**Background**

We supply steering equipment to makers of 1/10 scale radio-controlled competition cars. They need a brushless low-profile steering servo that fits their servo bays and turns the front wheels through a horn and link. The car has a servo saver, which takes the blows from kerbs. Racers open servos between meetings to change gears.

**Goals**

- Stall torque of 30 kgf cm (2.94 N m) at 7.4 V, in bursts of one second, which is 147 N on a 20 mm horn. 0.6 N m continuously.
- No-load speed of 857 deg/s at 7.4 V and 750 deg/s at 6.0 V.
- At least 60 degrees of travel each way, with end stops that survive a stall.
- Less than 1 degree of free play at the horn.
- Gears that can be reached with a screwdriver.

**Constraints**

- 3,000 a year.
- The bay is 41 x 21.5 mm, with a slot for the lead in the end nearest the output.
- Four grommeted screws, for 4.3 mm holes on 48 x 10 mm. The output axis is on the long centreline, 14.15 mm inside the nearer pair of holes.
- At most 18 mm below the mounting face, 33 mm high overall and 60 mm long over the mounting.
- At most 65 g, without lead and horn.
- Horns have the standard 25-tooth, 5.9 mm spline and an M3 screw.
- 6.0 to 7.4 V from the car's battery, with 4.8 to 8.4 V allowed. Power and signal share one three-core lead with the usual keyed 2.54 mm plug.
- Dust, mud and splashes. No formal water rating is asked for.

## Design

**What a stall does to the output**

The hard case is a stall at 7.4 V. The last gear has a pitch radius of 8.5 mm, so its teeth carry 2.94 / 0.0085 = 346 N, or 368 N along the line of action. The horn adds 147 N at mid-spline. Speed matters at no load, and the two never meet. In long running the limit is heat.

**A flat motor under the gears**

The bay is 41 mm long. A motor as tall as the case would take one end of it, and the gears would have to fit beside it. They don't: 17 mm of motor, 7.7 mm of middle wheel, 11 mm to the output's axis and 8.8 mm of output wheel make 44.5 mm. So the motor is flat, 17 x 9.9 mm, and stands under a deck with the gears above. The potentiometer hangs under the output, and one board lies beneath both.

The stack is board and motor up to 12.8 mm above the base, deck top at 13.6, gears up to 21.8, upper bearing to 25.3, seal and dome to 26.2, and spline tip at 30.

**265:1 in a 21 mm width**

The motor gives 1.6 mN m/A. With about 0.68 ohm in the whole circuit it takes 7.4 / 0.68 = 10.9 A at stall and gives 17.4 mN m. At an assumed 65% efficiency the train must multiply by about 260.

Three meshes would be simpler. With 5:1 first and 3.4:1 last, the middle one would need 15.6:1. A ten-tooth pinion would then drive 156 teeth, 47 mm across at module 0.3. Four meshes do it: 10:50, 11:49, 10:35 and 10:34, together 265:1.

In a row their centres add up to 38 mm, or 55 mm with motor and output wheel, too long for the bay. So the train folds back over itself on three shaft lines. Gears 1 and 3 share the middle pin, and gear 2 turns above the motor. Gear 2 is a bell over a tower on the deck, and gear 1 reaches the motor pinion through a window in that tower.

The last wheel has 34 teeth because wheel 3 passes the output's neck with 0.16 mm to spare. With 33 teeth the centres close by 0.25 mm and they touch.

**Gears and pins**

All gears are 16MnCr5, hobbed and case-hardened. The last mesh is module 0.5 with a 3.8 mm face. Its flank pressure at stall is about 190 × 2.49 × √(346 / (3.8 × 5) × 4.4 / 3.4) = 2,300 MPa. Case-hardened flanks bear about 1.6 × 1,500 = 2,400 MPa briefly, which leaves 9% for uneven load, as pressure grows with the root of the load. That load and the root stress must be worked out before release. The pressure is above the endurance limit, so these gears wear and are replaceable.

Wheels 1 to 3 are each pressed over the shortened teeth of a pinion. The teeth carry the torque, and the press only holds the wheel in place.

The middle pin is 2 mm thick and spans 8.15 mm between its bushes. The last mesh alone bends it with 368 × 4.15 × 4.0 / 8.15 = 750 N mm, about 950 MPa, so both gear pins are hardened needle rollers.

**Holding the output straight**

Two ball bearings straddle the last wheel, 11.5 mm apart. Both above the wheel would add height and shorten that span. With horn and mesh forces in line, the upper one carries 147 × 16.05 / 11.5 + 184 = 390 N. With them opposed, the lower one carries 184 + 58 = 240 N. A 6 x 13 x 3.5 (static rating about 440 N) and a 5 x 11 x 3 (about 280 N) take that with little in hand. Some makers rate these sizes lower, so the parts list states the static rating beside the size. A shim under the lower bearing is selected to leave 0.05 mm of end play.

A 2.5 mm pin under the output wheel meets blocks on the deck at 90 degrees each way. At 6 mm radius a stall presses it with 490 N, or 490 / (1.6 × 1.6) = 190 MPa on the aluminium, which is below its yield of about 275 MPa. The lower bearing then takes 490 × 8.6 / 11.5 = 370 N from the pin alone, more than its 280 N. The blocks have round seats, so the pin bears on its flank and not on a line.

**Motor**

A bought slotless stator and four-pole magnet go into a turned 7075 shell with a pressed-in end cover. At 7.4 V and about 0.6 A of no-load current the output runs at (7.4 − 0.41) / 0.0016 / 265 = 16.5 rad/s, or 945 deg/s. At 6.0 V it runs at 756. The 6.0 V target therefore sets the winding. Continuous current is 2.2 A: 2.2 × 1.6 × 265 × 0.65 = 0.6 N m.

**Case and seals**

The three case parts are milled from 6061 and anodised. Plastic would be lighter, but the roof holds a bearing with 390 N on it, and the case has to shed 2.2² × 0.68 = 3.3 W. Die casting would need draft in a gear room whose walls are 1.4 mm at the sides, and the bearing and pin seats would be machined anyway. Pockets in roof and deck take out weight between the bosses.

The middle case has a lip at each seam with a 0.5 mm cord ring round it, in a step 0.4 mm deep. The lips bottom, so the screws clamp metal. The ring on the output journal is squeezed by 0.09 mm.

**Sensing, board and wires**

The potentiometer reads the output itself, so gear play doesn't enter the measurement. A magnetic sensor wouldn't wear, but the board lies 7.75 mm below the output gear, and a sensor close enough would need a second board. An acetal coupler grips the potentiometer's flats without play.

The board is 0.8 mm FR4 with six layers. The stator's three pins are soldered straight into it, and Hall latches on it read a magnet on the rotor's tail. Three looped wires run from the potentiometer. The three-core lead leaves through a moulded strain relief. No wire crosses the moving joint.

**Assembly and service**

1. Press bushes, short pin and upper bearing into the cases, and wheels onto pinions. Build the motor.
2. Solder motor, potentiometer wires and lead to the board on the bench.
3. Lay the shim and lower bearing in the deck. Slide gear 1 under the tower and push in the long pin.
4. Screw in the potentiometer from below. Lift in the motor with its board and screw it down from above.
5. Add gear 2, output, gear 3 and roof, then strain relief and tray, and tighten four M2 x 18 screws. The plug is crimped on last.

For service the same four screws free the roof, and gears 2 and 3 and the output lift out. Gear 1 follows once its pin is drawn.

**Check against the brief**

- Stall torque: 17.4 mN m × 265 × 0.65 = 3.0 N m with a cold winding, only 2% over. But 10.9² × 0.58 = 69 W warms even the whole 4.9 g stator by some 30 K in a second, which leaves about 2.7 N m. Missed, so the winding needs less resistance, about 0.5 ohm, at the same torque per ampere. To be tested.
- One-second stall: whether the winding bears 69 W that long isn't shown. Its maker must give the copper mass and heat limit. To be tested.
- Continuous 0.6 N m: just reached on paper, but the winding's temperature at 3.3 W has yet to be worked out. To be tested.
- Speed: 945 and 756 deg/s calculated. The 6.0 V figure has 1% in hand and depends on eddy losses in the aluminium beside the magnet, to be calculated before release. To be tested.
- Travel: met, 80 degrees each way, with the stops at 90. Stops: to be tested at full torque. The blocks hold, but the lower bearing is loaded beyond its static rating, so the firmware, which isn't in the model yet, must keep the output 10 degrees short of them. A failed potentiometer would defeat that. Pin and teeth together then load the bearing with √((370 + 63)² + 173²) = 470 N, or 470 / 280 = 1.7 times its rating. Handbooks allow about twice for a ball bearing that stands still and needn't run quietly, so it should survive, though perhaps dented and rough. Before release the chosen make must stand a stall against both stops.
- Free play: the last mesh gives (0.015 + 0.03) / 8.5 rad = 0.3 degrees. All meshes give about 0.43, and perhaps 0.6 with hobbing errors. To be tested.
- Gear access: met, four cross-recess screws.
- Bay: met, body 40.5 x 21 mm, with the strain relief in the slot. Holes, output position, spline and horn thread: met.
- Height: met, 16.2 mm below the mounting face and 30 mm overall. Length: met, 54.3 mm.
- Mass: my own goal is 53 g, but the pieces add up to about 57 g, mostly through bearings and motor. That is inside 65 g, to be weighed.
- Supply: at 8.4 V a stall would draw 12.4 A and overload the upper bearing, so the firmware must cap the current at 10.9 A. It must also hold the motor to the 42,000 rpm it reaches at 7.4 V. Running at 4.8 V depends on the regulator and gate drivers, whose data must be checked. To be tested.
- Lead and plug: met for fit. The contacts are rated at about 3 A, so they pass stall current only briefly, and the controller must fold it back to 2.2 A. This overload stays open: the plug's maker must confirm 10.9 A for a second, or the buyer allow a heavier plug.
- Dust and splashes: sealed at seams, screws and shaft. To be tested.

Two trade-offs remain in manufacture. The pinions' bores are sized soft and lapped after hardening, and the spline is milled groove by groove, which is slower than rolling. The cost at 3,000 a year is still unknown and needs quotes for cases and gears.

design.py (build123d, millimetres) builds the pieces and their assembly, and ends with product, the parts list, where each made piece names the folder of its shop programs. Its other words: bodies: what moves as one, the first standing still; joins: how the copies of a body hold; joints: a tree, each at 0 in the pose drawn; stops: copies that meet at the end of a range; couples: gears, screws, belts and cables; cables: drawn only; order: each copy with the way it comes from, and how far; show: about six seconds of the product at work; stands: false if it is held, hung or bolted down; mounted: what a wall, door or bench holds; part_of: the larger machine; yearly: how many are made in a year; spec: the ratings, loads, sizes and flows of such a product; drives: what moves each axis; tools: tool points with their payload. Part 1 of 2:

FILE: design.py
"""Low-profile brushless steering servo, 30 kgf cm: milled aluminium case, four spur meshes, potentiometer feedback."""
import math
from collections import namedtuple

from build123d import *


# ---- Case, outside. The three case parts share one datum, the middle of the base.
LENGTH, WIDTH, HEIGHT = 40.5, 21, 26.2
CORNER_R = 1.2
LOWER_SEAM, UPPER_SEAM, SEAM_BREAK = 4.1, 13.1, 0.15
BASE_BREAK = 0.3
SHOULDER, LEDGE, ROOF = 24.05, 24.5, 25.9
FACET_X, FACET_Y, FACET_Z = 15.6, 5, 21.8
END_LEAN = 76  # the cable end leans in above the facets' foot
ROOF_R, ROOF_EDGE = 9.45, 0.45
NOSE_X, NOSE_CORNER_X, RAMP_X, RAMP = -18.4, -13.5, -11.9, 10
TAIL_X, TAIL_SHIFT = 15.6, 0.5
DOME_R, DOME_FLAT = 5.7, 3.6
TAB_SPAN, TAB_Z, TAB_T, TAB_TIP_R, TAB_BLEND_R = 54.3, 16.2, 2.3, 0.6, 2
TAB_W = 17
MOUNT_X, MOUNT_Y, MOUNT_D, MOUNT_SLOT = 48, 10, 4.3, 2.6  # standard servo mounting, holes on 48 x 10
SCREW_INSET, RELIEF_R, RELIEF_H = 2.6, 2.2, 1.2
SCREW_X, SCREW_Y = LENGTH / 2 - SCREW_INSET, WIDTH / 2 - SCREW_INSET
CORNERS = [(i * SCREW_X, j * SCREW_Y) for i in (1, -1) for j in (1, -1)]

# ---- Case joints: two lips on the middle case, each with a cord seal stretched round it, in a step of the cover
LIP_INSET, LIP_H, LIP_PLAY = 1.1, 0.8, 0.025  # the lip bottoms in its socket, so the screws clamp solid metal
CORD, SEAL_INSET, SEAL_STEP = 0.5, 0.5, 0.4
LEAD_IN = 0.2
SCREW_D, SCREW_L, SCREW_HEAD_D, SCREW_HEAD_H, SCREW_HOLE = 2, 18, 4, 1.15, 2.2
SCREW_SEAL_SEAT = 3.2
CASE_THREAD_TOP, CASE_DRILL_TOP = 20, 21
RIM_TOP, RIM_BOTTOM = UPPER_SEAM + LIP_H, LOWER_SEAM - LIP_H

# ---- Gear train, 265:1
Gear = namedtuple("Gear", "module teeth shift backlash")
PRESSURE_ANGLE, SHIFT, BACKLASH = 20, 0.4, 0.015  # only the wheels are thinned; with the play on the pins, 0.43 deg at the output
MOTOR_PINION, WHEEL_1 = Gear(0.3, 10, SHIFT, 0), Gear(0.3, 50, -SHIFT, BACKLASH)
PINION_1, WHEEL_2 = Gear(0.3, 11, SHIFT, 0), Gear(0.3, 49, -SHIFT, BACKLASH)
PINION_2, WHEEL_3 = Gear(0.4, 10, SHIFT, 0), Gear(0.4, 35, -SHIFT, BACKLASH)
PINION_3, OUTPUT_WHEEL = Gear(0.5, 10, SHIFT, 0), Gear(0.5, 34, -SHIFT, BACKLASH)
STUB_PRESS, STUB_ROOT_PLAY, STUB_MOUTH, STUB_CONE = 0.01, 0.06, 0.1, 120  # each wheel is pressed on the ground tips of its pinion's shortened teeth
OUTPUT_X = LENGTH / 2 - 10.4
MIDDLE_X = OUTPUT_X - PINION_3.module * (PINION_3.teeth + OUTPUT_WHEEL.teeth) / 2
MOTOR_X = MIDDLE_X - MOTOR_PINION.module * (MOTOR_PINION.teeth + WHEEL_1.teeth) / 2
DECK, DECK_R = 13.6, 8.3  # sunk inside the upper lip
END_PLAY, GEAR_GAP = 0.05, 0.15
WHEEL_1_T, WHEEL_2_T, OUTPUT_FACE, WHEEL_3_T = 0.7, 1.2, 3.8, 1.8
GEAR_1_Z = DECK + 2 * END_PLAY
WHEEL_2_Z = GEAR_1_Z + WHEEL_1_T + GEAR_GAP
GEAR_3_Z = WHEEL_2_Z + WHEEL_2_T + GEAR_GAP
WHEEL_3_Z = GEAR_3_Z + OUTPUT_FACE + GEAR_GAP
CEILING = WHEEL_3_Z + WHEEL_3_T + GEAR_GAP
GEAR_2_Z, GEAR_TOP = 17.9, CEILING - END_PLAY
BELL_D, BELL_BORE, BELL_TOP, BELL_T = 9.4, 7.8, 19.6, 1.6
LONG_PIN, SHORT_PIN = (2, 11.8), (1.5, 7.8)  # diameter, length: DIN 5402 needle rollers, which are never over size in either
PIN_PLAY, PIN_PRESS, PIN_FIT, PIN_ROOM_D, PIN_HEADROOM = 0.03, 0.015, 0.01, 2.5, 0.3
BUSH_D, BUSH_L, BUSH_PRESS, BUSH_EDGE = 3.5, 1.6, 0.03, 0.1
BUSH_BORE = LONG_PIN[0] + PIN_FIT  # the pin stands still in it; pressing closes the bore by 0.01, so the reamer is run in again
DECK_SOCKET, ROOF_SOCKET = GEAR_1_Z - END_PLAY - BUSH_L, CEILING + BUSH_L
PIN_TOP = DECK_SOCKET + LONG_PIN[1]
SHORT_PIN_Z = PIN_TOP - SHORT_PIN[1]

# ---- Output
SPLINE_TEETH, SPLINE_D, SPLINE_ROOT = 25, 5.9, 5.3  # standard 25-tooth servo spline
SPLINE_Z, SPLINE_TIP, SPLINE_TIP_R = 26.3, 30, 0.7
SPLINE_VEE, JOURNAL_TOP, JOURNAL_TAPER = 0.4, 25.85, 0.2  # the grooves run out above the seal, in a taper that leads it on
HORN_THREAD, HORN_THREAD_L, HORN_DRILL_L = 3, 5.5, 7  # M3 for the horn screw
UPPER_BEARING, LOWER_BEARING = (6, 13, 3.5), (5, 11, 3)  # bore, outside, width
UPPER_BEARING_Z, LOWER_BEARING_Z = CEILING, DECK - END_PLAY - LOWER_BEARING[2]
OUTPUT_Z, OUTPUT_NECK_D, OUTPUT_HUB_D = LOWER_BEARING_Z, 7.2, 6.2
RING_RELIEF_D, RING_RELIEF, LIGHT_PRESS, SLIP = 11.4, 0.1, 0.006, 0.015  # nickel takes 0.01 of the slip
JOURNAL_D, LOWER_JOURNAL_D, LOWER_SEAT_D = UPPER_BEARING[0] - SLIP, LOWER_BEARING[0] - SLIP, LOWER_BEARING[1] + LIGHT_PRESS
UPPER_SEAT_D = UPPER_BEARING[1] - LIGHT_PRESS
COUPLER_SPAN, COUPLER_W, COUPLER_L, COUPLER_PRESS, COUPLER_SLOT_L, COUPLER_SLOT_R = 3.8, 2.9, 2.6, 0.06, 2.1, 0.4
OUTPUT_PHASE = 180 / OUTPUT_WHEEL.teeth
TRAVEL, STOP_R, STOP_PIN, STOP_PIN_Z, STOP_PIN_HOLE = 90, 6, (2.5, 5), 13.95, 2.55
WEB_HOLE_R, WEB_HOLE_STEP = 5.1, 45  # lightening holes, drilled like the stop pin's
SPACER = (9, 10.9, 0.2)  # a shim under the lower bearing, picked from 0.1 to 0.3 so that END_PLAY is left
GLAND_D, GLAND_TOP, SHAFT_HOLE = 6.8, 25.9, 6.2
GLAND_LEAD, GLAND_LEAD_ANGLE, GLAND_EDGE_R = 0.2, 20, 0.1  # lead-in for the shaft seal after ISO 3601-2, twice as long as its squeeze
GLAND_MOUTH_D = GLAND_D + 2 * GLAND_LEAD * math.tan(math.radians(GLAND_LEAD_ANGLE))
BEARING_SEAT_TOP, BEARING_SEAT_Z = UPPER_BEARING_Z + UPPER_BEARING[2], LOWER_BEARING_Z - SPACER[2]
GLAND_Z = BEARING_SEAT_TOP + RING_RELIEF

# ---- Rooms in the cases
ROOM_R, POCKET_R = 9.1, 1.6
STOP_X, STOP_INNER_R, STOP_Y, STOP_TOP, STOP_EDGE_R = 5.7, 5.8, 5.4, GEAR_3_Z - GEAR_GAP, 0.5
VAULT_Z, VAULT_Y, BOSS_WALL, NOSE_VAULT_X, NOSE_VAULT_Y, NOSE_VAULT_Z = 24.9, 8.3, 1.1, -16.3, 5, 24
TOWER_D, TOWER_FLAT, WINDOW_X, WINDOW_H = 7.2, 2.2, 1, 1.5
PINION_ROOM_TOP = DECK + WINDOW_H  # the bore for the motor's pilot runs on round the pinion, and ends level with the window
DECK_T, BAY_TOP, BAY_X, BAY_Y, BAY_END, POT_BRIDGE_W = 0.8, 12.6, -0.6, 8.9, 18.65, 4
FLOOR, TRAY_WALL, POST_WALL, POST_STEP, LEDGE_RELIEF = 0.8, 1.7, 1.9, 2.8, 0.15

# ---- Potentiometer, board and wiring
POT_D, POT_H, POT_SEAT, POT_PILOT_D, POT_PILOT_H = 11, 4.8, 9.6, 9, 0.6
POT_EAR_W, POT_EAR_T, POT_SCREW_Y, POT_SCREW_L, POT_THREAD_TOP, POT_DRILL_TOP = 3.2, 0.7, 7.2, 3, 12.45, 13
POT_SHAFT_D, POT_FLATS = 2, 1.2
POT_LUG_PITCH, POT_LUG_L, POT_LUG_Z, POT_WIRE_D = 2, 0.55, 8.1, 0.5
POT_WIRE_X, POT_WIRE_Y, POT_WIRE_PITCH, POT_LOOP_Y = 1.05, -7.3, 1.15, 5.2
BOARD_Z, BOARD_T, BOARD_PLAY, BOARD_NOTCH_X, BOARD_NOTCH_W, BOARD_R = 2, 0.8, 0.2, 14.4, 7.6, 0.6
BOARD_TOP = BOARD_Z + BOARD_T
TERMINAL_DRILL, POT_WIRE_DRILL, LEAD_DRILL, HALL_R = 1.1, 0.6, 1.2, 2.4
LEAD_HOLES = [(12.6, -2.6), (12.6, -0.6), (12.6, 1.4)]  # ground, supply, signal
FILM_T, FILM_HOLE, FILM_MOUTH = 0.1, 7.6, 50
PAD_X, PAD_L, PAD_W, PAD_T = 7.3, 5, 8, 3

# ---- Motor. The board seats against its underside, with the film between.
MOTOR_D, MOTOR_PLAY = 17, 0.1
MOTOR_Z, MOTOR_TOP = BOARD_TOP + FILM_T, DECK - DECK_T
MOTOR_L = MOTOR_TOP - MOTOR_Z
MOTOR_FACE_D, MOTOR_STEP, MOTOR_WALL = 13, 1.3, 1.8
PILOT_D, PILOT_H, PILOT_PLAY = 5.5, 0.5, 0.02
MOTOR_SCREW_Y, MOTOR_SCREW_L, SMALL_SCREW, SMALL_HOLE, SMALL_CORE = 5.1, 2.5, 1.6, 1.8, 1.25
STATOR_D, STATOR_BORE, STATOR_L, STATOR_IRON_L, WINDING_D, END_TURNS, WINDING_GAP = 15.6, 9.6, 6.9, 6, 13, 0.45, 0.2
TERMINAL_D, TERMINAL_R, TERMINAL_ANGLES, TERMINAL_Z, TERMINAL_SLEEVE_D, TERMINAL_HOLE = 0.8, 6, (-35, 0, 35), 1.4, 2, 2.1
PEG_X, PEG_D, PEG_HOLE, PEG_DECK_HOLE, PEG_TOP = -5.4, 1.15, 1.2, 1.4, 13.4  # clocks the stator in the shell, and the motor in the deck
MAGNET_D, MAGNET_BORE, MAGNET_L, MAGNET_SKIRT, MAGNET_SKIRT_BORE = 9.2, 4, 4.8, 1, 6
MOTOR_BEARING, BEARING_LIP_D = (1.5, 4, 1.2), 3.3
MOTOR_SEAT_D = MOTOR_BEARING[1] - LIGHT_PRESS
FRONT_BEARING_Z, REAR_BEARING_Z = 11.2, 4.6
COVER_D, COVER_T, COVER_PRESS, COVER_HAT_D, COVER_HAT_H, COVER_ROOM_D, COVER_ROOM_H, COVER_HUB_D = 16, 0.8, 0.04, 9, 1.9, 7.8, 1.4, 5.6
SHAFT_Z, SHAFT_TOP, SHAFT_COLLAR_D, SHAFT_COLLAR, GLUE_GAP = 3.6, 14.9, 2.2, 0.2, 0.04
SHAFT_FLAT, HUB_FLAT = 0.55, 1.7  # from the axis: the flats drive the pinion and clock both magnets alike
TAIL_MAGNET_D, TAIL_MAGNET_T = 6, 0.5
MOTOR_PINION_L, PINION_GAP, PINION_PILOT = 1.5, 0.02, 1
MAGNET_Z = REAR_BEARING_Z + MOTOR_BEARING[2] + SHAFT_COLLAR
STATOR_Z = MOTOR_TOP - MOTOR_WALL - WINDING_GAP - STATOR_L
MOTOR_ROOM_TOP = MOTOR_TOP - MOTOR_STEP + END_PLAY

# ---- Strain relief and lead
LEAD_Z, CORE_D = 2.7, 1.5
BOOT_L, BOOT_ROOT_H, BOOT_TIP_H, COLLAR_T, COLLAR_H = 4.9, 3.1, 2.7, 0.6, 3.8
NECK_W, COLLAR_W, INNER_COLLAR_T, LEAD_WEB = 5.8, 7, 0.8, 0.6
NECK_SQUEEZE = 0.1  # a side: the cases close the neck on the lead, by 15% of its wall
NECK_H = 2 * (LOWER_SEAM - LEAD_Z)
LEAD_DROOP, LEAD_TURN_X, LEAD_TURN_R = 17, 28.5, 8
PLUG_L, PLUG_W, PLUG_T, PLUG_PITCH, PLUG_X = 14, 7.8, 2.7, 2.54, -4  # three-way servo plug, type J, 2.54 pitch

UP = (Align.CENTER, Align.CENTER, Align.MIN)
DOWN = (Align.CENTER, Align.CENTER, Align.MAX)


def level(z):
    return Plane.XY.offset(z)


def polar(r, degrees):
    return r * math.cos(math.radians(degrees)), r * math.sin(math.radians(degrees))


def slope(point, heading, angle):
    """A plane through point that falls at angle toward heading."""
    return Plane(point, z_dir=(*polar(math.sin(math.radians(angle)), heading), math.cos(math.radians(angle))))


def half_section(points):
    """The section of a turned piece from (diameter, z) points."""
    with BuildSketch(Plane.XZ) as section:
        with BuildLine():
            Polyline([(d / 2, z) for d, z in points], close=True)
        make_face()
    return section.sketch


def bore_section(*steps, lead_in=LEAD_IN):
    """The section of a stepped hole: (diameter, z) of its mouth, then (diameter, z of its floor) for each step."""
    (mouth, z), way = steps[0], math.copysign(1, steps[1][1] - steps[0][1])
    points, z = [(0, z), (mouth + 2 * lead_in, z)], z + way * lead_in
    for d, floor in steps[1:]:
        points, z = points + [(d, z), (d, floor)], floor
    return half_section(list(dict.fromkeys(points + [(0, z)])))


# ---- Teeth

def tip_d(gear):
    return gear.module * (gear.teeth + 2 + 2 * gear.shift)


def root_d(gear):
    return gear.module * (gear.teeth - 2.5 + 2 * gear.shift)


def stub_d(gear):
    return tip_d(gear) - 2 * gear.module


def tooth_gaps(gear, root=None):
    """All gaps of an involute gear, with a tooth on +X."""
    pressure = math.radians(PRESSURE_ANGLE)
    base_r, root_r, out_r = gear.module * gear.teeth / 2 * math.cos(pressure), (root or root_d(gear)) / 2, tip_d(gear) / 2 + 0.02
    half_tooth = (math.pi / 2 + 2 * gear.shift * math.tan(pressure) - gear.backlash / gear.module) / gear.teeth + math.tan(pressure) - pressure

    def flank(r, side):
        roll = math.acos(min(base_r / r, 1))
        return polar(r, side * (180 / gear.teeth - math.degrees(half_tooth - math.tan(roll) + roll)))

    foot, shares = (0.3, ((0, 0.2, 0.45), (0.45, 0.7, 1))) if gear.teeth < 17 else (0.35, ((0, 0.5, 1),))
    foot_r = root_r + foot * gear.module
    with BuildSketch() as gap:
        with BuildLine():
            ThreePointArc(flank(foot_r, -1), (root_r, 0), flank(foot_r, 1))
            for side in (1, -1):
                for arc in shares:
                    ThreePointArc([flank(foot_r + share * (out_r - foot_r), side) for share in arc])
            Polyline(flank(out_r, 1), (out_r + gear.module, 0), flank(out_r, -1))
        make_face()
    return Sketch([place * gap.face() for place in PolarLocations(0, gear.teeth, 180 / gear.teeth)])


def stub_hole(pinion):
    """The toothed hole of a wheel: tight on the tips of the stub, close on its flanks and clear of its roots."""
    gaps = tooth_gaps(pinion, root_d(pinion) + STUB_ROOT_PLAY)
    with BuildSketch() as hole:
        Circle((stub_d(pinion) - STUB_PRESS) / 2)
        add(gaps, mode=Mode.SUBTRACT)
    return hole.sketch


def stub_lead_in(pinion, z, way=-1):
    """The section of the countersink that leads the stub into that hole."""
    mouth = stub_d(pinion) + STUB_MOUTH
    return half_section([(0, z), (mouth, z), (0, z + way * mouth / 2 / math.tan(math.radians(STUB_CONE / 2)))])


def flatted(d, flat, gap=0):
    """A round with a flat toward +X, gap wider than the shaft that goes through it."""
    with BuildSketch() as outline:
        Circle((d + gap) / 2)
        split(bisect_by=Plane.YZ.offset(flat + gap / 2), keep=Keep.BOTTOM)
    return outline.sketch


# ---- Outlines of the cases

def rounded_room(sketch):
    """The sketch as a cutter leaves it, with POCKET_R in its corners."""
    with BuildSketch() as room:
        add(sketch)
        offset(amount=-POCKET_R)
        offset(amount=POCKET_R)
    return room.sketch


def case_outline(inset=0):
    with BuildSketch() as outline:
        RectangleRounded(LENGTH - 2 * inset, WIDTH - 2 * inset, SCREW_INSET - inset if inset else CORNER_R)
    return outline.sketch


def tab_outline(slots=True):
    """The tabs, blended into the corners of the case."""
    corner = Vector(LENGTH / 2 - CORNER_R, WIDTH / 2 - CORNER_R)
    rise = TAB_W / 2 + TAB_BLEND_R - corner.Y
    blend = corner + Vector(math.sqrt((CORNER_R + TAB_BLEND_R) ** 2 - rise ** 2), rise)
    touch = corner + (blend - corner).normalized() * CORNER_R
    with BuildSketch() as tabs:
        with BuildLine():
            Polyline((blend.X, TAB_W / 2), (blend.X, 0), (corner.X, 0), corner, touch)
            RadiusArc(touch, (blend.X, TAB_W / 2), -TAB_BLEND_R)
        make_face()
        mirror(about=Plane.XZ)
        mirror(about=Plane.YZ)
        RectangleRounded(TAB_SPAN, TAB_W, TAB_TIP_R)
        RectangleRounded(LENGTH, WIDTH, CORNER_R)
        if slots:
            with GridLocations(MOUNT_X, MOUNT_Y, 2, 2):
                Circle(MOUNT_D / 2, mode=Mode.SUBTRACT)
            with GridLocations(TAB_SPAN, MOUNT_Y, 2, 2):
                Rectangle(TAB_SPAN - MOUNT_X, MOUNT_SLOT, mode=Mode.SUBTRACT)
    return tabs.sketch


def gear_room(r=ROOM_R):
    with BuildSketch() as room:
        SlotCenterToCenter(2 * OUTPUT_X, 2 * r)
    return room.sketch


def stop_blocks():
    with BuildSketch() as blocks:
        with Locations((STOP_X, STOP_Y)):
            Rectangle(OUTPUT_X - STOP_X, BAY_Y - STOP_Y, align=(Align.MIN, Align.MIN))
        fillet(blocks.vertices(), STOP_EDGE_R)
        with Locations((OUTPUT_X, 0)):
            Circle(STOP_INNER_R, mode=Mode.SUBTRACT)
        with Locations((OUTPUT_X, STOP_R)):
            Circle(STOP_PIN[0] / 2, mode=Mode.SUBTRACT)
        mirror(about=Plane.XZ)
    return blocks.sketch


def tower_outline():
    with BuildSketch() as outline:
        with Locations((MOTOR_X, 0)):
            add(flatted(TOWER_D, TOWER_FLAT))
    return outline.sketch


def vaults():
    """The pockets that lighten the roof, beside and between its bosses."""
    boss_y, end_x = BUSH_D / 2 + BOSS_WALL, OUTPUT_X - UPPER_BEARING[1] / 2 - BOSS_WALL
    with BuildSketch() as pockets:
        with Locations(((RAMP_X + end_x) / 2, 0)), GridLocations(0, VAULT_Y + boss_y, 1, 2):
            RectangleRounded(end_x - RAMP_X, VAULT_Y - boss_y, POCKET_R)
        with Locations((MIDDLE_X - boss_y, 0)):
            Rectangle(MIDDLE_X - MOTOR_X - boss_y - SHORT_PIN[0] / 2 - BOSS_WALL, VAULT_Y, align=(Align.MAX, Align.CENTER))
    return pockets.sketch


def nose_vault():
    with BuildSketch() as pocket:
        with Locations((NOSE_VAULT_X, 0)):
            RectangleRounded(RAMP_X - BOSS_WALL - NOSE_VAULT_X, 2 * NOSE_VAULT_Y, POCKET_R, align=(Align.MIN, Align.CENTER))
    return pocket.sketch


def tray_outline(post_wall, wall=TRAY_WALL):
    """A room whose corners are cut off, post_wall away from the screws."""
    x, y, reach = LENGTH / 2 - wall, WIDTH / 2 - wall, SCREW_X + SCREW_Y - post_wall * math.sqrt(2)
    with BuildSketch() as tray:
        Rectangle(2 * x, 2 * y)
        chamfer(tray.vertices(), x + y - reach)
        fillet(tray.vertices(), POCKET_R)
    return tray.sketch


def board_room():
    """The tray above the board's ledges, eased round the foot of the motor."""
    with BuildSketch() as room:
        add(tray_outline(POST_WALL))
        with Locations((MOTOR_X, 0)):
            Circle(MOTOR_D / 2 + MOTOR_PLAY)
    return room.sketch


def ledge_relief():
    """At the motor's end the board lies against the motor, and the ledges stand clear."""
    with BuildSketch() as relief:
        add(board_room())
        split(bisect_by=Plane.YZ, keep=Keep.BOTTOM)
    return relief.sketch


def sensor_bay(ceiling=False):
    """The room beside the motor; its ceiling has two pockets between the bosses of the bush, the bearing and the potentiometer's screws."""
    cut = BAY_END + BAY_Y - (SCREW_X + SCREW_Y - POST_WALL * math.sqrt(2))
    with BuildSketch() as bay:
        with Locations((MOTOR_X, 0)):
            Rectangle((OUTPUT_X - POT_BRIDGE_W / 2 if ceiling else BAY_END) - MOTOR_X, 2 * BAY_Y, align=(Align.MIN, Align.CENTER))
            if not ceiling:
                chamfer(bay.vertices().group_by(Axis.X)[-1], cut)
            Circle(BAY_X - MOTOR_X, mode=Mode.SUBTRACT)
        if ceiling:
            with Locations((OUTPUT_X, 0)):
                Circle(LOWER_BEARING[1] / 2 + BOSS_WALL, mode=Mode.SUBTRACT)
            Rectangle(LENGTH, BUSH_D + BOSS_WALL, mode=Mode.SUBTRACT)
    return Sketch([face for part in bay.faces() for face in rounded_room(part).faces()])


def screw_reliefs():
    with BuildSketch() as reliefs:
        with GridLocations(2 * (SCREW_X + RELIEF_R), 2 * (SCREW_Y + RELIEF_R), 2, 2):
            RectangleRounded(4 * RELIEF_R, 4 * RELIEF_R, RELIEF_R)
    return reliefs.sketch


def roof_planes():
    """The faces of the nose, and the ramps at both ends of the roof."""
    return {"nose": slope((NOSE_X, 0, LEDGE), 180, 45),
            "far cheek": slope((NOSE_CORNER_X, ROOF_R, LEDGE), 135, 45), "near cheek": slope((NOSE_CORNER_X, -ROOF_R, LEDGE), 225, 45),
            "ramp": slope((RAMP_X, 0, ROOF), 180, RAMP), "tail": slope((TAIL_X, 0, ROOF), 0, RAMP)}


def facet(i, j):
    """The facet on the upper corner toward i x, j y."""
    side, end, foot = Vector(i * FACET_X, j * WIDTH / 2, SHOULDER), Vector(i * LENGTH / 2, j * FACET_Y, SHOULDER), Vector(i * LENGTH / 2, j * WIDTH / 2, FACET_Z)
    return Plane(side, z_dir=(end - side).cross(foot - side) * (i * j))


LEDGE_END = math.degrees(math.atan2(SHOULDER - FACET_Z, LENGTH / 2 - FACET_X))
END_BEVEL = slope((LENGTH / 2, 0, FACET_Z), 0, END_LEAN)


def roof():
    with BuildPart() as part:
        with BuildSketch(level(SHOULDER)):
            with Locations((OUTPUT_X - TAIL_SHIFT - LENGTH / 2, 0)):
                SlotCenterToCenter(LENGTH, 2 * (ROOF_R + ROOF - ROOF_EDGE - SHOULDER))
        extrude(amount=ROOF - SHOULDER, taper=45)
        with BuildSketch(level(SHOULDER)):
            with Locations((OUTPUT_X - LENGTH / 2, 0)):
                SlotCenterToCenter(LENGTH, 2 * ROOF_R)
        extrude(amount=ROOF - SHOULDER, mode=Mode.INTERSECT)
        for plane in roof_planes().values():
            split(bisect_by=plane, keep=Keep.BOTTOM)
        with Locations((OUTPUT_X, 0, ROOF)):
            Cone(DOME_R, DOME_FLAT, HEIGHT - ROOF, align=UP)
    return part.part


def ledge():
    """The step along both sides that carries the shoulder's bevel."""
    with BuildPart() as part:
        with Locations((0, 0, SHOULDER)):
            Box(2 * FACET_X, WIDTH, LEDGE - SHOULDER, align=UP)
        for heading in (0, 180):
            split(bisect_by=slope((*polar(FACET_X, heading), SHOULDER), heading, LEDGE_END), keep=Keep.BOTTOM)
            split(bisect_by=slope((*polar(WIDTH / 2, heading + 90), SHOULDER), heading + 90, 45), keep=Keep.BOTTOM)
    return part.part


def lip(z, way):
    with BuildPart() as part:
        extrude(level(z) * case_outline(LIP_INSET + LIP_PLAY), way * LIP_H)
        chamfer(part.edges().group_by(Axis.Z)[-1 if way > 0 else 0], LEAD_IN)
    return part.part


def lip_socket(z, way):
    with BuildPart() as part:
        extrude(level(z) * case_outline(SEAL_INSET), way * SEAL_STEP)
        extrude(level(z) * case_outline(LIP_INSET), way * LIP_H)
    return part.part


def gland_section():
    """The room for the shaft seal, from the relief over the bearing to the hole in the dome; both edges of its lead-in are rounded."""
    lead_in = [(GLAND_MOUTH_D, GLAND_Z), (GLAND_D, GLAND_Z + GLAND_LEAD)]
    outline = half_section([(0, BEARING_SEAT_TOP), (RING_RELIEF_D, BEARING_SEAT_TOP), (RING_RELIEF_D, GLAND_Z), *lead_in,
                            (GLAND_D, GLAND_TOP), (SHAFT_HOLE, GLAND_TOP), (SHAFT_HOLE, HEIGHT), (0, HEIGHT)])
    return fillet([outline.vertices().sort_by_distance((d / 2, 0, z))[0] for d, z in lead_in], GLAND_EDGE_R)


# ---- Cases

def make_upper_case():
    additions, socket, gland = [ledge(), roof()], lip_socket(UPPER_SEAM, 1), gland_section()
    motor_axis, middle_axis, output_axis = (Axis((x, 0, 0), (0, 0, 1)) for x in (MOTOR_X, MIDDLE_X, OUTPUT_X))
    with BuildPart() as part:
        extrude(level(UPPER_SEAM) * case_outline(), SHOULDER - UPPER_SEAM)
        chamfer(part.edges().group_by(Axis.Z)[0], SEAM_BREAK)
        for plane in (END_BEVEL, *(facet(i, j) for i in (1, -1) for j in (1, -1))):
            split(bisect_by=plane, keep=Keep.BOTTOM)
        add(additions)
        extrude(level(TAB_Z) * tab_outline(), TAB_T)
        add(socket, mode=Mode.SUBTRACT)
        extrude(level(UPPER_SEAM) * gear_room(), CEILING - UPPER_SEAM, mode=Mode.SUBTRACT)
        extrude(level(CEILING) * vaults(), VAULT_Z - CEILING, mode=Mode.SUBTRACT)
        extrude(level(CEILING) * nose_vault(), NOSE_VAULT_Z - CEILING, mode=Mode.SUBTRACT)
        seat = bore_section((UPPER_SEAT_D, CEILING), (UPPER_SEAT_D, BEARING_SEAT_TOP))
        revolve(Pos(OUTPUT_X) * seat, output_axis, mode=Mode.SUBTRACT)
        revolve(Pos(OUTPUT_X) * gland, output_axis, mode=Mode.SUBTRACT)
        revolve(Pos(MIDDLE_X) * bore_section((BUSH_D, CEILING), (BUSH_D, ROOF_SOCKET), (PIN_ROOM_D, PIN_TOP + PIN_HEADROOM)), middle_axis, mode=Mode.SUBTRACT)
        revolve(Pos(MOTOR_X) * bore_section((SHORT_PIN[0] + PIN_FIT, CEILING), (SHORT_PIN[0] + PIN_FIT, PIN_TOP + PIN_HEADROOM)), motor_axis, mode=Mode.SUBTRACT)
        with Locations(level(UPPER_SEAM)), Locations(CORNERS):
            Cylinder(SCREW_D / 2, CASE_THREAD_TOP - UPPER_SEAM, align=UP, mode=Mode.SUBTRACT)
            Cylinder(0.8 * SCREW_D / 2, CASE_DRILL_TOP - UPPER_SEAM, align=UP, mode=Mode.SUBTRACT)
    return part.part


def make_middle_case():
    lips, tower_top, pin_seat = [lip(UPPER_SEAM, 1), lip(LOWER_SEAM, -1)], GEAR_2_Z - END_PLAY, SHORT_PIN[0] - PIN_PRESS
    motor_axis, middle_axis, output_axis = (Axis((x, 0, 0), (0, 0, 1)) for x in (MOTOR_X, MIDDLE_X, OUTPUT_X))
    with BuildPart() as part:
        extrude(level(LOWER_SEAM) * case_outline(), UPPER_SEAM - LOWER_SEAM)
        chamfer(part.edges().filter_by(Plane.XY), SEAM_BREAK)
        add(lips)
        extrude(level(DECK) * gear_room(DECK_R), RIM_TOP - DECK, mode=Mode.SUBTRACT)
        # the tower carries gear 2 over the motor pinion; gear 1 reaches in through its window
        extrude(level(DECK) * tower_outline(), tower_top - DECK)
        chamfer(part.edges().group_by(Axis.Z)[-1], LEAD_IN)
        with Locations((MOTOR_X + WINDOW_X, 0, DECK)):
            Box(TOWER_D, TOWER_D, WINDOW_H, align=(Align.MIN, Align.CENTER, Align.MIN), mode=Mode.SUBTRACT)
        extrude(level(DECK) * stop_blocks(), STOP_TOP - DECK, dir=(0, 0, 1))
        # over the lead, the lower lip keeps only the height that backs the seal
        with Locations((LENGTH / 2, 0, LOWER_SEAM - SEAL_STEP)):
            Box(4 * TRAY_WALL, NECK_W, LIP_H, align=DOWN, mode=Mode.SUBTRACT)
        extrude(level(RIM_BOTTOM) * sensor_bay(), POT_SEAT - RIM_BOTTOM, mode=Mode.SUBTRACT)
        extrude(level(POT_SEAT) * sensor_bay(ceiling=True), BAY_TOP - POT_SEAT, mode=Mode.SUBTRACT)
        motor_room = bore_section((MOTOR_D + MOTOR_PLAY, RIM_BOTTOM), (MOTOR_D + MOTOR_PLAY, MOTOR_ROOM_TOP), (MOTOR_FACE_D + 2 * MOTOR_PLAY, MOTOR_TOP),
                                  (PILOT_D, PINION_ROOM_TOP), lead_in=0)
        revolve(Pos(MOTOR_X) * motor_room, motor_axis, mode=Mode.SUBTRACT)
        revolve(Pos(MOTOR_X) * bore_section((pin_seat, tower_top), (pin_seat, SHORT_PIN_Z)), motor_axis, mode=Mode.SUBTRACT)
        revolve(Pos(MIDDLE_X) * bore_section((BUSH_D, DECK), (BUSH_D, DECK_SOCKET)), middle_axis, mode=Mode.SUBTRACT)
        revolve(Pos(OUTPUT_X) * bore_section((LOWER_SEAT_D, DECK), (LOWER_SEAT_D, BEARING_SEAT_Z), (POT_PILOT_D, POT_SEAT)), output_axis, mode=Mode.SUBTRACT)
        with Locations(level(RIM_TOP)):
            with Locations(CORNERS):
                Hole(SCREW_HOLE / 2)
            with Locations((MOTOR_X, 0)):
                with GridLocations(0, 2 * MOTOR_SCREW_Y, 1, 2):
                    Hole(SMALL_HOLE / 2)
                with Locations((PEG_X, 0)):
                    Hole(PEG_DECK_HOLE / 2)
        with Locations((OUTPUT_X, 0, POT_SEAT)), GridLocations(0, 2 * POT_SCREW_Y, 1, 2):
            Cylinder(SMALL_SCREW / 2, POT_THREAD_TOP - POT_SEAT, align=UP, mode=Mode.SUBTRACT)
            Cylinder(SMALL_CORE / 2, POT_DRILL_TOP - POT_SEAT, align=UP, mode=Mode.SUBTRACT)
    return part.part


def make_lower_case():
    socket = lip_socket(LOWER_SEAM, -1)
    with BuildPart() as part:
        extrude(case_outline(), LOWER_SEAM)
        chamfer(part.edges().group_by(Axis.Z)[-1], SEAM_BREAK)
        chamfer(part.edges().group_by(Axis.Z)[0], BASE_BREAK)
        add(socket, mode=Mode.SUBTRACT)
        extrude(level(BOARD_Z) * board_room(), LOWER_SEAM, mode=Mode.SUBTRACT)
        extrude(level(BOARD_Z - LEDGE_RELIEF) * ledge_relief(), LOWER_SEAM, mode=Mode.SUBTRACT)
        extrude(level(FLOOR) * tray_outline(POST_STEP), LOWER_SEAM, mode=Mode.SUBTRACT)
        extrude(screw_reliefs(), RELIEF_H, mode=Mode.SUBTRACT)
        with Locations((LENGTH / 2, 0, LOWER_SEAM - NECK_H)):
            Box(4 * TRAY_WALL, NECK_W, LOWER_SEAM, align=UP, mode=Mode.SUBTRACT)
        with Locations(level(RELIEF_H)), Locations(CORNERS):
            Cylinder(SCREW_SEAL_SEAT / 2, SEAL_STEP, align=UP, mode=Mode.SUBTRACT)
            Cylinder(SCREW_HOLE / 2, LOWER_SEAM, align=UP, mode=Mode.SUBTRACT)
    return part.part


# ---- Gears. Each stands on its own z = 0; a blank is its section as (diameter, z).

def pinion_blank(gear, length, bore, stub=0, stub_on_top=False):
    """A pinion; over the length of the stub its teeth are turned down to take a wheel."""
    tip, short, edge, mouth = tip_d(gear), stub_d(gear), gear.module / 2, 0.05
    foot = [(short - 2 * edge, 0), (short, edge), (short, stub), (tip, stub)] if stub else [(tip - 2 * edge, 0), (tip, edge)]
    points = [(bore, mouth), (bore + 2 * mouth, 0), *foot, (tip, length - edge), (tip - 2 * edge, length), (bore + 2 * mouth, length), (bore, length - mouth)]
    return [(d, length - z) for d, z in points] if stub_on_top else points


PINION_SIZES = {  # teeth, length, bore, stub, stub on top
    "motor": (MOTOR_PINION, MOTOR_PINION_L, PINION_PILOT),
    1: (PINION_1, GEAR_3_Z - END_PLAY - GEAR_1_Z, LONG_PIN[0] + PIN_PLAY, WHEEL_1_T),
    2: (PINION_2, GEAR_TOP - GEAR_2_Z, SHORT_PIN[0] + PIN_PLAY, BELL_TOP - GEAR_2_Z),
    3: (PINION_3, GEAR_TOP - GEAR_3_Z, LONG_PIN[0] + PIN_PLAY, GEAR_TOP - WHEEL_3_Z, True),
}


def pinion(gear, length, *rest):
    with BuildPart() as part:
        revolve(half_section(pinion_blank(gear, length, *rest)), Axis.Z)
        extrude(tooth_gaps(gear), length, mode=Mode.SUBTRACT)
    return part.part


def flat_wheel(gear, thickness, mate, from_below=False):
    """Its pinion enters from above, or from below."""
    with BuildPart() as part:
        Cylinder(tip_d(gear) / 2, thickness, align=UP)
        revolve(stub_lead_in(mate, 0, 1) if from_below else stub_lead_in(mate, thickness), Axis.Z, mode=Mode.SUBTRACT)
        extrude(tooth_gaps(gear), thickness, mode=Mode.SUBTRACT)
        extrude(stub_hole(mate), thickness, mode=Mode.SUBTRACT)
    return part.part


def pinion_hole():
    return flatted(MOTOR_BEARING[0], SHAFT_FLAT, PINION_GAP)


def make_motor_pinion():
    blank = pinion(*PINION_SIZES["motor"])
    with BuildPart() as part:
        add(blank)
        extrude(pinion_hole(), MOTOR_PINION_L, mode=Mode.SUBTRACT)
    return part.part


def make_pinion_1():
    return pinion(*PINION_SIZES[1])


def make_pinion_2():
    return pinion(*PINION_SIZES[2])


def make_pinion_3():
    return pinion(*PINION_SIZES[3])


def make_wheel_1():
    return flat_wheel(WHEEL_1, WHEEL_1_T, PINION_1)


def make_wheel_2():
    """A bell over the deck's tower, with its teeth on the rim."""
    top = BELL_TOP - WHEEL_2_Z
    with BuildPart() as part:
        Cylinder(tip_d(WHEEL_2) / 2, WHEEL_2_T, align=UP)
        extrude(tooth_gaps(WHEEL_2), WHEEL_2_T, mode=Mode.SUBTRACT)
        Cylinder(BELL_D / 2, top, align=UP)
        chamfer(part.edges().sort_by(Axis.Z)[-1], LEAD_IN)
        revolve(bore_section((BELL_BORE, 0), (BELL_BORE, top - BELL_T)), Axis.Z, mode=Mode.SUBTRACT)
        revolve(stub_lead_in(PINION_2, top), Axis.Z, mode=Mode.SUBTRACT)
        extrude(stub_hole(PINION_2), top, mode=Mode.SUBTRACT)
    return part.part


def make_wheel_3():
    return flat_wheel(WHEEL_3, WHEEL_3_T, PINION_3, from_below=True)


def output_blank():
    """Outside of the output gear: from the lower journal to the wheel's rim, and from there to the tip of the spline."""
    wheel, face, foot, shoulder = tip_d(OUTPUT_WHEEL), GEAR_3_Z + OUTPUT_FACE, LOWER_BEARING_Z + LOWER_BEARING[2], UPPER_BEARING_Z - END_PLAY
    below = [(LOWER_JOURNAL_D - 2 * LEAD_IN, OUTPUT_Z), (LOWER_JOURNAL_D, OUTPUT_Z + LEAD_IN), (LOWER_JOURNAL_D, foot), (OUTPUT_HUB_D, foot), (OUTPUT_HUB_D, GEAR_3_Z),
             (wheel - 2 * LEAD_IN, GEAR_3_Z), (wheel, GEAR_3_Z + LEAD_IN)]
    above = [(wheel, face - LEAD_IN), (wheel - 2 * LEAD_IN, face), (OUTPUT_NECK_D, face), (OUTPUT_NECK_D, shoulder), (JOURNAL_D, shoulder), (JOURNAL_D, JOURNAL_TOP),
             (SPLINE_D, JOURNAL_TOP + JOURNAL_TAPER), (SPLINE_D, SPLINE_TIP)]
    return [[(d, z - OUTPUT_Z) for d, z in points] for points in (below, above)]


def coupler_outline(press=0, turn=0):
    """Oblong, so that the coupler can't creep round in the output gear."""
    with BuildSketch() as outline:
        SlotOverall(COUPLER_SPAN + press, COUPLER_W + press, rotation=90 + turn)
    return outline.sketch


def spline_groove():
    """A vee along Z, with its root on the axis, and the round run-out that a pointed cutter leaves at z = 0."""
    with BuildPart() as part:
        with BuildSketch():
            Polygon((0, 0), (SPLINE_VEE, -SPLINE_VEE), (SPLINE_VEE, SPLINE_VEE), align=None)
        extrude(amount=SPLINE_TIP - SPLINE_Z)
        with BuildSketch():
            Polygon((0, 0), (SPLINE_VEE, -SPLINE_VEE), (SPLINE_VEE, 0), align=None)
        revolve(axis=Axis.X, revolution_arc=180)
    return part.part


STOP_PIN_PLACE = polar(STOP_R, -OUTPUT_PHASE)
WEB_HOLES = [polar(WEB_HOLE_R, angle - OUTPUT_PHASE) for angle in range(WEB_HOLE_STEP, 360, WEB_HOLE_STEP)]


def make_output_gear():
    tip, face_z, (below, above), groove = SPLINE_TIP - OUTPUT_Z, GEAR_3_Z - OUTPUT_Z, output_blank(), spline_groove()
    with BuildPart() as part:
        revolve(half_section([(0, 0), *below, *above, (0, tip)]), Axis.Z)
        fillet(part.edges().filter_by(GeomType.CIRCLE).sort_by(Axis.Z)[-1], SPLINE_TIP_R)
        extrude(level(face_z) * tooth_gaps(OUTPUT_WHEEL), OUTPUT_FACE, mode=Mode.SUBTRACT)
        with Locations(level(SPLINE_Z - OUTPUT_Z)), PolarLocations(SPLINE_ROOT / 2, SPLINE_TEETH):
            add(groove, mode=Mode.SUBTRACT)
        extrude(coupler_outline(turn=-OUTPUT_PHASE), COUPLER_L, mode=Mode.SUBTRACT)
        revolve(bore_section((HORN_THREAD, tip), (HORN_THREAD, tip - HORN_THREAD_L), (HORN_THREAD - 0.5, tip - HORN_DRILL_L)), Axis.Z, mode=Mode.SUBTRACT)
        with Locations(level(STOP_PIN_Z - OUTPUT_Z)), Locations(STOP_PIN_PLACE):
            Cylinder(STOP_PIN_HOLE / 2, STOP_PIN[1], align=UP, mode=Mode.SUBTRACT)
        with Locations(level(face_z)), Locations(WEB_HOLES):
            Cylinder(STOP_PIN_HOLE / 2, OUTPUT_FACE, align=UP, mode=Mode.SUBTRACT)
    return part.part


def sleeve_blank(bore, outside, length, edge):
    return [(bore, 0), (outside - 2 * edge, 0), (outside, edge), (outside, length - edge), (outside - 2 * edge, length), (bore, length)]


def make_pin_bush():
    with BuildPart() as part:
        revolve(half_section(sleeve_blank(BUSH_BORE, BUSH_D + BUSH_PRESS, BUSH_L, BUSH_EDGE)), Axis.Z)
        chamfer(part.edges().filter_by(GeomType.CIRCLE).group_by(SortBy.RADIUS)[0], BUSH_EDGE)
    return part.part


def make_sensor_coupler(slotted=True):
    """Takes the flats of the potentiometer's shaft without play."""
    with BuildPart() as part:
        extrude(coupler_outline(COUPLER_PRESS), COUPLER_L)
        chamfer(part.edges().group_by(Axis.Z)[-1], LEAD_IN)
        if slotted:
            with BuildSketch():
                RectangleRounded(POT_FLATS - COUPLER_PRESS, COUPLER_SLOT_L, COUPLER_SLOT_R)
            extrude(amount=COUPLER_L, mode=Mode.SUBTRACT)
            chamfer(part.faces().sort_by(Axis.Z)[0].inner_wires()[0].edges(), LEAD_IN)
    return part.part


# ---- Motor

def shell_sections():
    """Outside and inside of the motor shell as (diameter, z), each from the open end."""
    wall, step, top, pilot = MOTOR_L - MOTOR_WALL, MOTOR_L - MOTOR_STEP, MOTOR_L + PILOT_H, PILOT_D - PILOT_PLAY
    seat, iron = FRONT_BEARING_Z + MOTOR_BEARING[2] - MOTOR_Z, STATOR_Z + STATOR_L - END_TURNS - MOTOR_Z
    outside = [(MOTOR_D, 0), (MOTOR_D, step - LEAD_IN), (MOTOR_D - 2 * LEAD_IN, step), (MOTOR_FACE_D, step), (MOTOR_FACE_D, MOTOR_L), (pilot, MOTOR_L),
               (pilot, top - LEAD_IN), (pilot - 2 * LEAD_IN, top)]
    inside = [(COVER_D + LEAD_IN, 0), (COVER_D, LEAD_IN), (COVER_D, COVER_T), (STATOR_D + GLUE_GAP, COVER_T), (STATOR_D + GLUE_GAP, iron), (WINDING_D + 1, iron), (WINDING_D + 1, wall),
              (MOTOR_SEAT_D + 2 * LEAD_IN, wall), (MOTOR_SEAT_D, wall + LEAD_IN), (MOTOR_SEAT_D, seat), (BEARING_LIP_D, seat), (BEARING_LIP_D, top)]
    return outside, inside


def make_motor_shell():
    outside, inside = shell_sections()
    with BuildPart() as part:
        revolve(half_section(outside + inside[::-1]), Axis.Z)
        with Locations(level(MOTOR_L)), GridLocations(0, 2 * MOTOR_SCREW_Y, 1, 2):
            Cylinder(SMALL_SCREW / 2, MOTOR_WALL, align=DOWN, mode=Mode.SUBTRACT)
        with Locations((PEG_X, 0, MOTOR_L)):
            Cylinder(PEG_HOLE / 2, MOTOR_WALL, align=DOWN, mode=Mode.SUBTRACT)
    return part.part


def cover_sections():
    """Outside, bearing seat and magnet room of the end cover as (diameter, z), each from below."""
    rim, seat = COVER_D + COVER_PRESS, REAR_BEARING_Z - MOTOR_Z
    top = seat + MOTOR_BEARING[2]
    outside = [(rim, 0), (rim, COVER_T - 0.1), (rim - 0.2, COVER_T), (COVER_HAT_D, COVER_T), (COVER_HAT_D, COVER_HAT_H), (COVER_HUB_D, COVER_HAT_H), (COVER_HUB_D, top)]
    bearing = [(BEARING_LIP_D, seat), (MOTOR_SEAT_D, seat), (MOTOR_SEAT_D, top - LEAD_IN), (MOTOR_SEAT_D + 2 * LEAD_IN, top)]
    room = [(COVER_ROOM_D, 0), (COVER_ROOM_D, COVER_ROOM_H), (BEARING_LIP_D, COVER_ROOM_H)]
    return outside, bearing, room


TERMINALS = [polar(TERMINAL_R, angle) for angle in TERMINAL_ANGLES]


def make_motor_end_cover():
    outside, bearing, room = cover_sections()
    with BuildPart() as part:
        revolve(half_section(outside + (room + bearing)[::-1]), Axis.Z)
        with Locations(TERMINALS):
            Cylinder(TERMINAL_HOLE / 2, COVER_T, align=UP, mode=Mode.SUBTRACT)
    return part.part


def shaft_blank():
    """Outside of the rotor shaft from its tail: two journals, two collars and the magnet's hub."""
    journal, hub, edge = MOTOR_BEARING[0], MAGNET_BORE - GLUE_GAP, 0.1
    rear, front = REAR_BEARING_Z + MOTOR_BEARING[2], FRONT_BEARING_Z - END_PLAY
    points = [(journal - 2 * edge, SHAFT_Z), (journal, SHAFT_Z + edge), (journal, rear), (SHAFT_COLLAR_D, rear), (SHAFT_COLLAR_D, MAGNET_Z), (hub, MAGNET_Z),
              (hub, MAGNET_Z + MAGNET_L - LEAD_IN), (hub - 2 * LEAD_IN, MAGNET_Z + MAGNET_L), (SHAFT_COLLAR_D, MAGNET_Z + MAGNET_L), (SHAFT_COLLAR_D, front), (journal, front),
              (journal, SHAFT_TOP - edge), (journal - 2 * edge, SHAFT_TOP)]
    return [(d, z - SHAFT_Z) for d, z in points]


SHAFT_FLATS = [  # from the axis, from z, to z: for the sensing magnet, the rotor magnet and the pinion
    (SHAFT_FLAT, 0, TAIL_MAGNET_T), (HUB_FLAT, MAGNET_Z - SHAFT_Z, MAGNET_Z + MAGNET_L - SHAFT_Z), (SHAFT_FLAT, SHAFT_TOP - MOTOR_PINION_L - SHAFT_Z, SHAFT_TOP - SHAFT_Z)]


def make_rotor_shaft():
    with BuildPart() as part:
        revolve(half_section([(0, 0), *shaft_blank(), (0, SHAFT_TOP - SHAFT_Z)]), Axis.Z)
        for flat, start, end in SHAFT_FLATS:
            with Locations((flat, 0, start)):
                Box(MAGNET_BORE, MAGNET_BORE, end - start, align=(Align.MIN, Align.CENTER, Align.MIN), mode=Mode.SUBTRACT)
    return part.part


def make_stator():
    """A ring of laminations round a potted winding. Its peg clocks it in the shell, and the sleeves of its three terminal pins clock the end cover."""
    with BuildPart() as part:
        Cylinder(WINDING_D / 2, STATOR_L, align=UP)
        chamfer(part.edges().filter_by(GeomType.CIRCLE), LEAD_IN)
        with Locations((0, 0, STATOR_L - END_TURNS)):
            Cylinder(STATOR_D / 2, STATOR_IRON_L, align=DOWN)
        Cylinder(STATOR_BORE / 2, STATOR_L, align=UP, mode=Mode.SUBTRACT)
        with Locations(level(END_TURNS)), Locations(TERMINALS):
            Cylinder(TERMINAL_SLEEVE_D / 2, STATOR_Z + END_TURNS - BOARD_TOP, align=DOWN)
            Cylinder(TERMINAL_D / 2, STATOR_Z + END_TURNS - TERMINAL_Z, align=DOWN)
        with Locations((PEG_X, 0, STATOR_L)):
            Cylinder(PEG_D / 2, PEG_TOP - STATOR_Z - STATOR_L, align=UP)
        chamfer(part.edges().sort_by(Axis.Z)[-1], LEAD_IN)
    return part.part


def ring(bore, outside, length):
    with BuildPart() as part:
        with BuildSketch():
            Circle(outside / 2)
            Circle(bore / 2, mode=Mode.SUBTRACT)
        extrude(amount=length)
    return part.part


def make_rotor_magnet():
    """Its skirt reaches down round the rear bearing."""
    with BuildPart() as part:
        Cylinder(MAGNET_D / 2, MAGNET_SKIRT + MAGNET_L, align=UP)
        Cylinder(MAGNET_SKIRT_BORE / 2, MAGNET_SKIRT, align=UP, mode=Mode.SUBTRACT)
        extrude(flatted(MAGNET_BORE - GLUE_GAP, HUB_FLAT, GLUE_GAP), MAGNET_SKIRT + MAGNET_L, mode=Mode.SUBTRACT)
    return part.part


def make_sensing_magnet():
    with BuildPart() as part:
        Cylinder(TAIL_MAGNET_D / 2, TAIL_MAGNET_T, align=UP)
        extrude(flatted(MOTOR_BEARING[0], SHAFT_FLAT, GLUE_GAP), TAIL_MAGNET_T, mode=Mode.SUBTRACT)
    return part.part

# ---- Bought parts

def inner_ring(bore, outside, width):
    with BuildPart() as part:
        add(ring(bore, bore + 0.28 * (outside - bore), width))
        chamfer(part.edges().filter_by(GeomType.CIRCLE).group_by(SortBy.RADIUS)[0], 0.08)
    return part.part


def outer_ring(bore, outside, width):
    """With the balls and cage, which stand back from the faces."""
    race, cage, back, edge = outside - 0.25 * (outside - bore), bore + 0.3 * (outside - bore), 0.15, 0.08
    points = [(cage, back), (race, back), *sleeve_blank(race, outside, width, edge), (race, width - back), (cage, width - back)]
    with BuildPart() as part:
        revolve(half_section(points), Axis.Z)
    return part.part


def make_pin(d, length):
    with BuildPart() as part:
        Cylinder(d / 2, length, align=UP)
        chamfer(part.edges().filter_by(GeomType.CIRCLE), 0.2)
    return part.part


def make_screw(d, length, head_d, head_h):
    """Pan head with a cross recess."""
    with BuildPart() as part:
        Cylinder(head_d / 2, head_h, align=UP)
        fillet(part.edges().sort_by(Axis.Z)[-1], 0.6 * head_h)
        Cylinder(d / 2, length, align=DOWN)
        chamfer(part.edges().sort_by(Axis.Z)[0], 0.12 * d)
        for plane in (Plane.XZ, Plane.YZ):
            with BuildSketch(plane):
                Polygon((-0.2 * d, 0.2 * head_h), (0.2 * d, 0.2 * head_h), (0.55 * d, head_h), (-0.55 * d, head_h), align=None)
            extrude(amount=0.12 * d, both=True, mode=Mode.SUBTRACT)
    return part.part


def make_o_ring(bore):
    with BuildPart() as part:
        Torus((bore + CORD) / 2, CORD / 2)
    return part.part


def make_case_seal():
    """A cord ring, stretched round a lip."""
    path = case_outline((LIP_INSET + SEAL_INSET) / 2).wire()
    with BuildPart() as part:
        with BuildSketch(Plane(path @ 0, z_dir=path % 0)):
            Circle(CORD / 2)
        sweep(path=path)
    return part.part


POT_LUGS = [-POT_LUG_PITCH, 0, POT_LUG_PITCH]
POT_HOLES = [(POT_WIRE_X + k * POT_WIRE_PITCH, POT_WIRE_Y) for k in (-1, 0, 1)]


def make_potentiometer():
    """Its origin is the middle of the face that bears on the deck."""
    with BuildPart() as part:
        Cylinder(POT_D / 2, POT_H, align=DOWN)
        chamfer(part.edges().sort_by(Axis.Z)[0], 0.3)
        with BuildSketch():
            SlotCenterToCenter(2 * POT_SCREW_Y, POT_EAR_W, rotation=90)
            with GridLocations(0, 2 * POT_SCREW_Y, 1, 2):
                Circle(SMALL_HOLE / 2, mode=Mode.SUBTRACT)
        extrude(amount=-POT_EAR_T)
        Cylinder((POT_PILOT_D - PILOT_PLAY) / 2, POT_PILOT_H, align=UP)
        chamfer(part.edges().sort_by(Axis.Z)[-1], LEAD_IN)
        with Locations([(-POT_D / 2, y, POT_LUG_Z - POT_SEAT) for y in POT_LUGS]):
            Box(2 * POT_LUG_L, 0.9, 0.3)
        with Locations((0, 0, -POT_H / 2)):
            Cylinder(POT_SHAFT_D / 2 + 0.02, POT_H, align=UP, mode=Mode.SUBTRACT)
    return part.part


def make_potentiometer_shaft():
    top = OUTPUT_Z + COUPLER_L - LEAD_IN - POT_SEAT
    with BuildPart() as part:
        with Locations((0, 0, -POT_H / 2)):
            Cylinder(POT_SHAFT_D / 2, top + POT_H / 2, align=UP)
        chamfer(part.edges().sort_by(Axis.Z)[-1], LEAD_IN)
        with Locations(level(top)), GridLocations(POT_FLATS + POT_SHAFT_D, 0, 2, 1):
            Box(POT_SHAFT_D, POT_SHAFT_D, COUPLER_L, align=DOWN, mode=Mode.SUBTRACT)
    return part.part


def make_plug():
    """The lead enters at x = 0; the rib beside the signal contact keys it."""
    with BuildPart() as part:
        Box(PLUG_L, PLUG_W, PLUG_T, align=(Align.MAX, Align.CENTER, Align.MIN))
        chamfer(part.edges().filter_by(Axis.X).group_by(Axis.Z)[-1], 0.3)
        with Locations((-PLUG_L, -PLUG_W / 2, 0)):
            Box(0.7 * PLUG_L, 1.2, 0.8, align=(Align.MIN, Align.MAX, Align.MIN))
        with Locations((-PLUG_L, 0, PLUG_T / 2)), GridLocations(0, PLUG_PITCH, 1, 3):
            Box(PLUG_L, 0.9, 0.9, mode=Mode.SUBTRACT)
        with Locations((-0.6 * PLUG_L, 0, PLUG_T)), GridLocations(0, PLUG_PITCH, 1, 3):
            Box(3, 1.5, 0.8, mode=Mode.SUBTRACT)
    return part.part


# ---- Board, film, pad and strain relief

def board_outline():
    with BuildSketch() as outline:
        add(tray_outline(POST_WALL + BOARD_PLAY, TRAY_WALL + BOARD_PLAY))
        with Locations((BOARD_NOTCH_X, 0)):
            Rectangle(LENGTH, BOARD_NOTCH_W, align=(Align.MIN, Align.CENTER), mode=Mode.SUBTRACT)
        fillet(outline.vertices().filter_by_position(Axis.X, BOARD_NOTCH_X - 0.01, BOARD_NOTCH_X + 0.01), BOARD_R)
    return outline.sketch


def make_control_board():
    with BuildPart() as part:
        extrude(board_outline(), BOARD_T)
        with Locations((MOTOR_X, 0)), Locations(TERMINALS):
            Cylinder(TERMINAL_DRILL / 2, BOARD_T, align=UP, mode=Mode.SUBTRACT)
        with Locations(POT_HOLES):
            Cylinder(POT_WIRE_DRILL / 2, BOARD_T, align=UP, mode=Mode.SUBTRACT)
        with Locations(LEAD_HOLES):
            Cylinder(LEAD_DRILL / 2, BOARD_T, align=UP, mode=Mode.SUBTRACT)
    return part.part


def make_insulating_film():
    """Open toward the terminals, and round the Hall latches."""
    with BuildPart() as part:
        with BuildSketch() as outline:
            Circle(MOTOR_D / 2)
            Circle(FILM_HOLE / 2, mode=Mode.SUBTRACT)
            Polygon((0, 0), polar(MOTOR_D, -FILM_MOUTH), (2 * MOTOR_D, 0), polar(MOTOR_D, FILM_MOUTH), align=None, mode=Mode.SUBTRACT)
            fillet(outline.vertices().filter_by_position(Axis.X, 0, MOTOR_D), 0.8)
        extrude(amount=FILM_T)
    return part.part


def make_floor_film():
    """Keeps the board's parts and solder joints off the lower case."""
    with BuildPart() as part:
        extrude(tray_outline(POST_STEP + BOARD_PLAY, TRAY_WALL + INNER_COLLAR_T + BOARD_PLAY), FILM_T)
    return part.part


def make_foam_pad():
    with BuildPart() as part:
        with BuildSketch():
            RectangleRounded(PAD_L, PAD_W, 1)
        extrude(amount=PAD_T)
    return part.part


def lead_way():
    """The section of the flat lead: three cores and the webs between them."""
    with BuildSketch(Plane.YZ) as way:
        Rectangle(2 * CORE_D, LEAD_WEB)
        for k in (-1, 0, 1):
            with Locations((k * CORE_D, 0)):
                Circle(CORE_D / 2)
    return way.sketch


def make_strain_relief(hollow=True):
    """Its origin is on the lead's axis, at the case's end face."""
    with BuildPart() as part:
        with BuildSketch(Plane.YZ.offset(COLLAR_T)):
            RectangleRounded(NECK_W + BOOT_ROOT_H - BOOT_TIP_H, BOOT_ROOT_H, 1)
        with BuildSketch(Plane.YZ.offset(BOOT_L)):
            RectangleRounded(NECK_W, BOOT_TIP_H, 1)
        loft()
        for x, length in ((0, COLLAR_T), (-TRAY_WALL, -INNER_COLLAR_T)):
            with BuildSketch(Plane.YZ.offset(x)):
                RectangleRounded(COLLAR_W, COLLAR_H, 0.6)
            extrude(amount=length)
        Box(TRAY_WALL, NECK_W + 2 * NECK_SQUEEZE, NECK_H + 2 * NECK_SQUEEZE, align=(Align.MAX, Align.CENTER, Align.CENTER))
        # the neck carries the lower case's step for the seal across the notch
        with Locations((-SEAL_INSET, 0, NECK_H / 2 - SEAL_STEP + NECK_SQUEEZE)):
            Box(TRAY_WALL - SEAL_INSET, COLLAR_W, NECK_H, align=(Align.MAX, Align.CENTER, Align.MIN), mode=Mode.SUBTRACT)
        if hollow:
            extrude(lead_way(), 2 * BOOT_L, both=True, mode=Mode.SUBTRACT)
    return part.part


if __name__ == "__main__":
    bush, case_seal, screw_seal = make_pin_bush(), make_case_seal(), make_o_ring(SCREW_D)
    case_screw = make_screw(SCREW_D, SCREW_L, SCREW_HEAD_D, SCREW_HEAD_H)
    motor_screw, pot_screw = make_screw(SMALL_SCREW, MOTOR_SCREW_L, 2.8, 0.8), make_screw(SMALL_SCREW, POT_SCREW_L, 3.2, 1.3)
    motor_inner, motor_outer = inner_ring(*MOTOR_BEARING), outer_ring(*MOTOR_BEARING)
    rotor_phase = (0, 0, 180 / MOTOR_PINION.teeth)
    assembly = Compound(children=[
        Location((0, 0, 0)) * make_middle_case(),  # Middle case-1
        Location((0, 0, 0)) * make_upper_case(),  # Upper case-1
        Location((0, 0, 0)) * make_lower_case(),  # Lower case-1
        *[Location((x, y, RELIEF_H), (180, 0, 0)) * case_screw for x, y in CORNERS],  # Case screw
        *[Location((x, y, RELIEF_H + SEAL_STEP / 2)) * screw_seal for x, y in CORNERS],  # Screw seal
        *[Location((0, 0, z)) * case_seal for z in (UPPER_SEAM + SEAL_STEP / 2, LOWER_SEAM - SEAL_STEP / 2)],  # Case seal
        *[Location((MIDDLE_X, 0, z)) * bush for z in (DECK_SOCKET, CEILING)],  # Pin bush
        Location((MIDDLE_X, 0, DECK_SOCKET)) * make_pin(*LONG_PIN),  # Long gear pin-1
        Location((MOTOR_X, 0, SHORT_PIN_Z)) * make_pin(*SHORT_PIN),  # Short gear pin-1
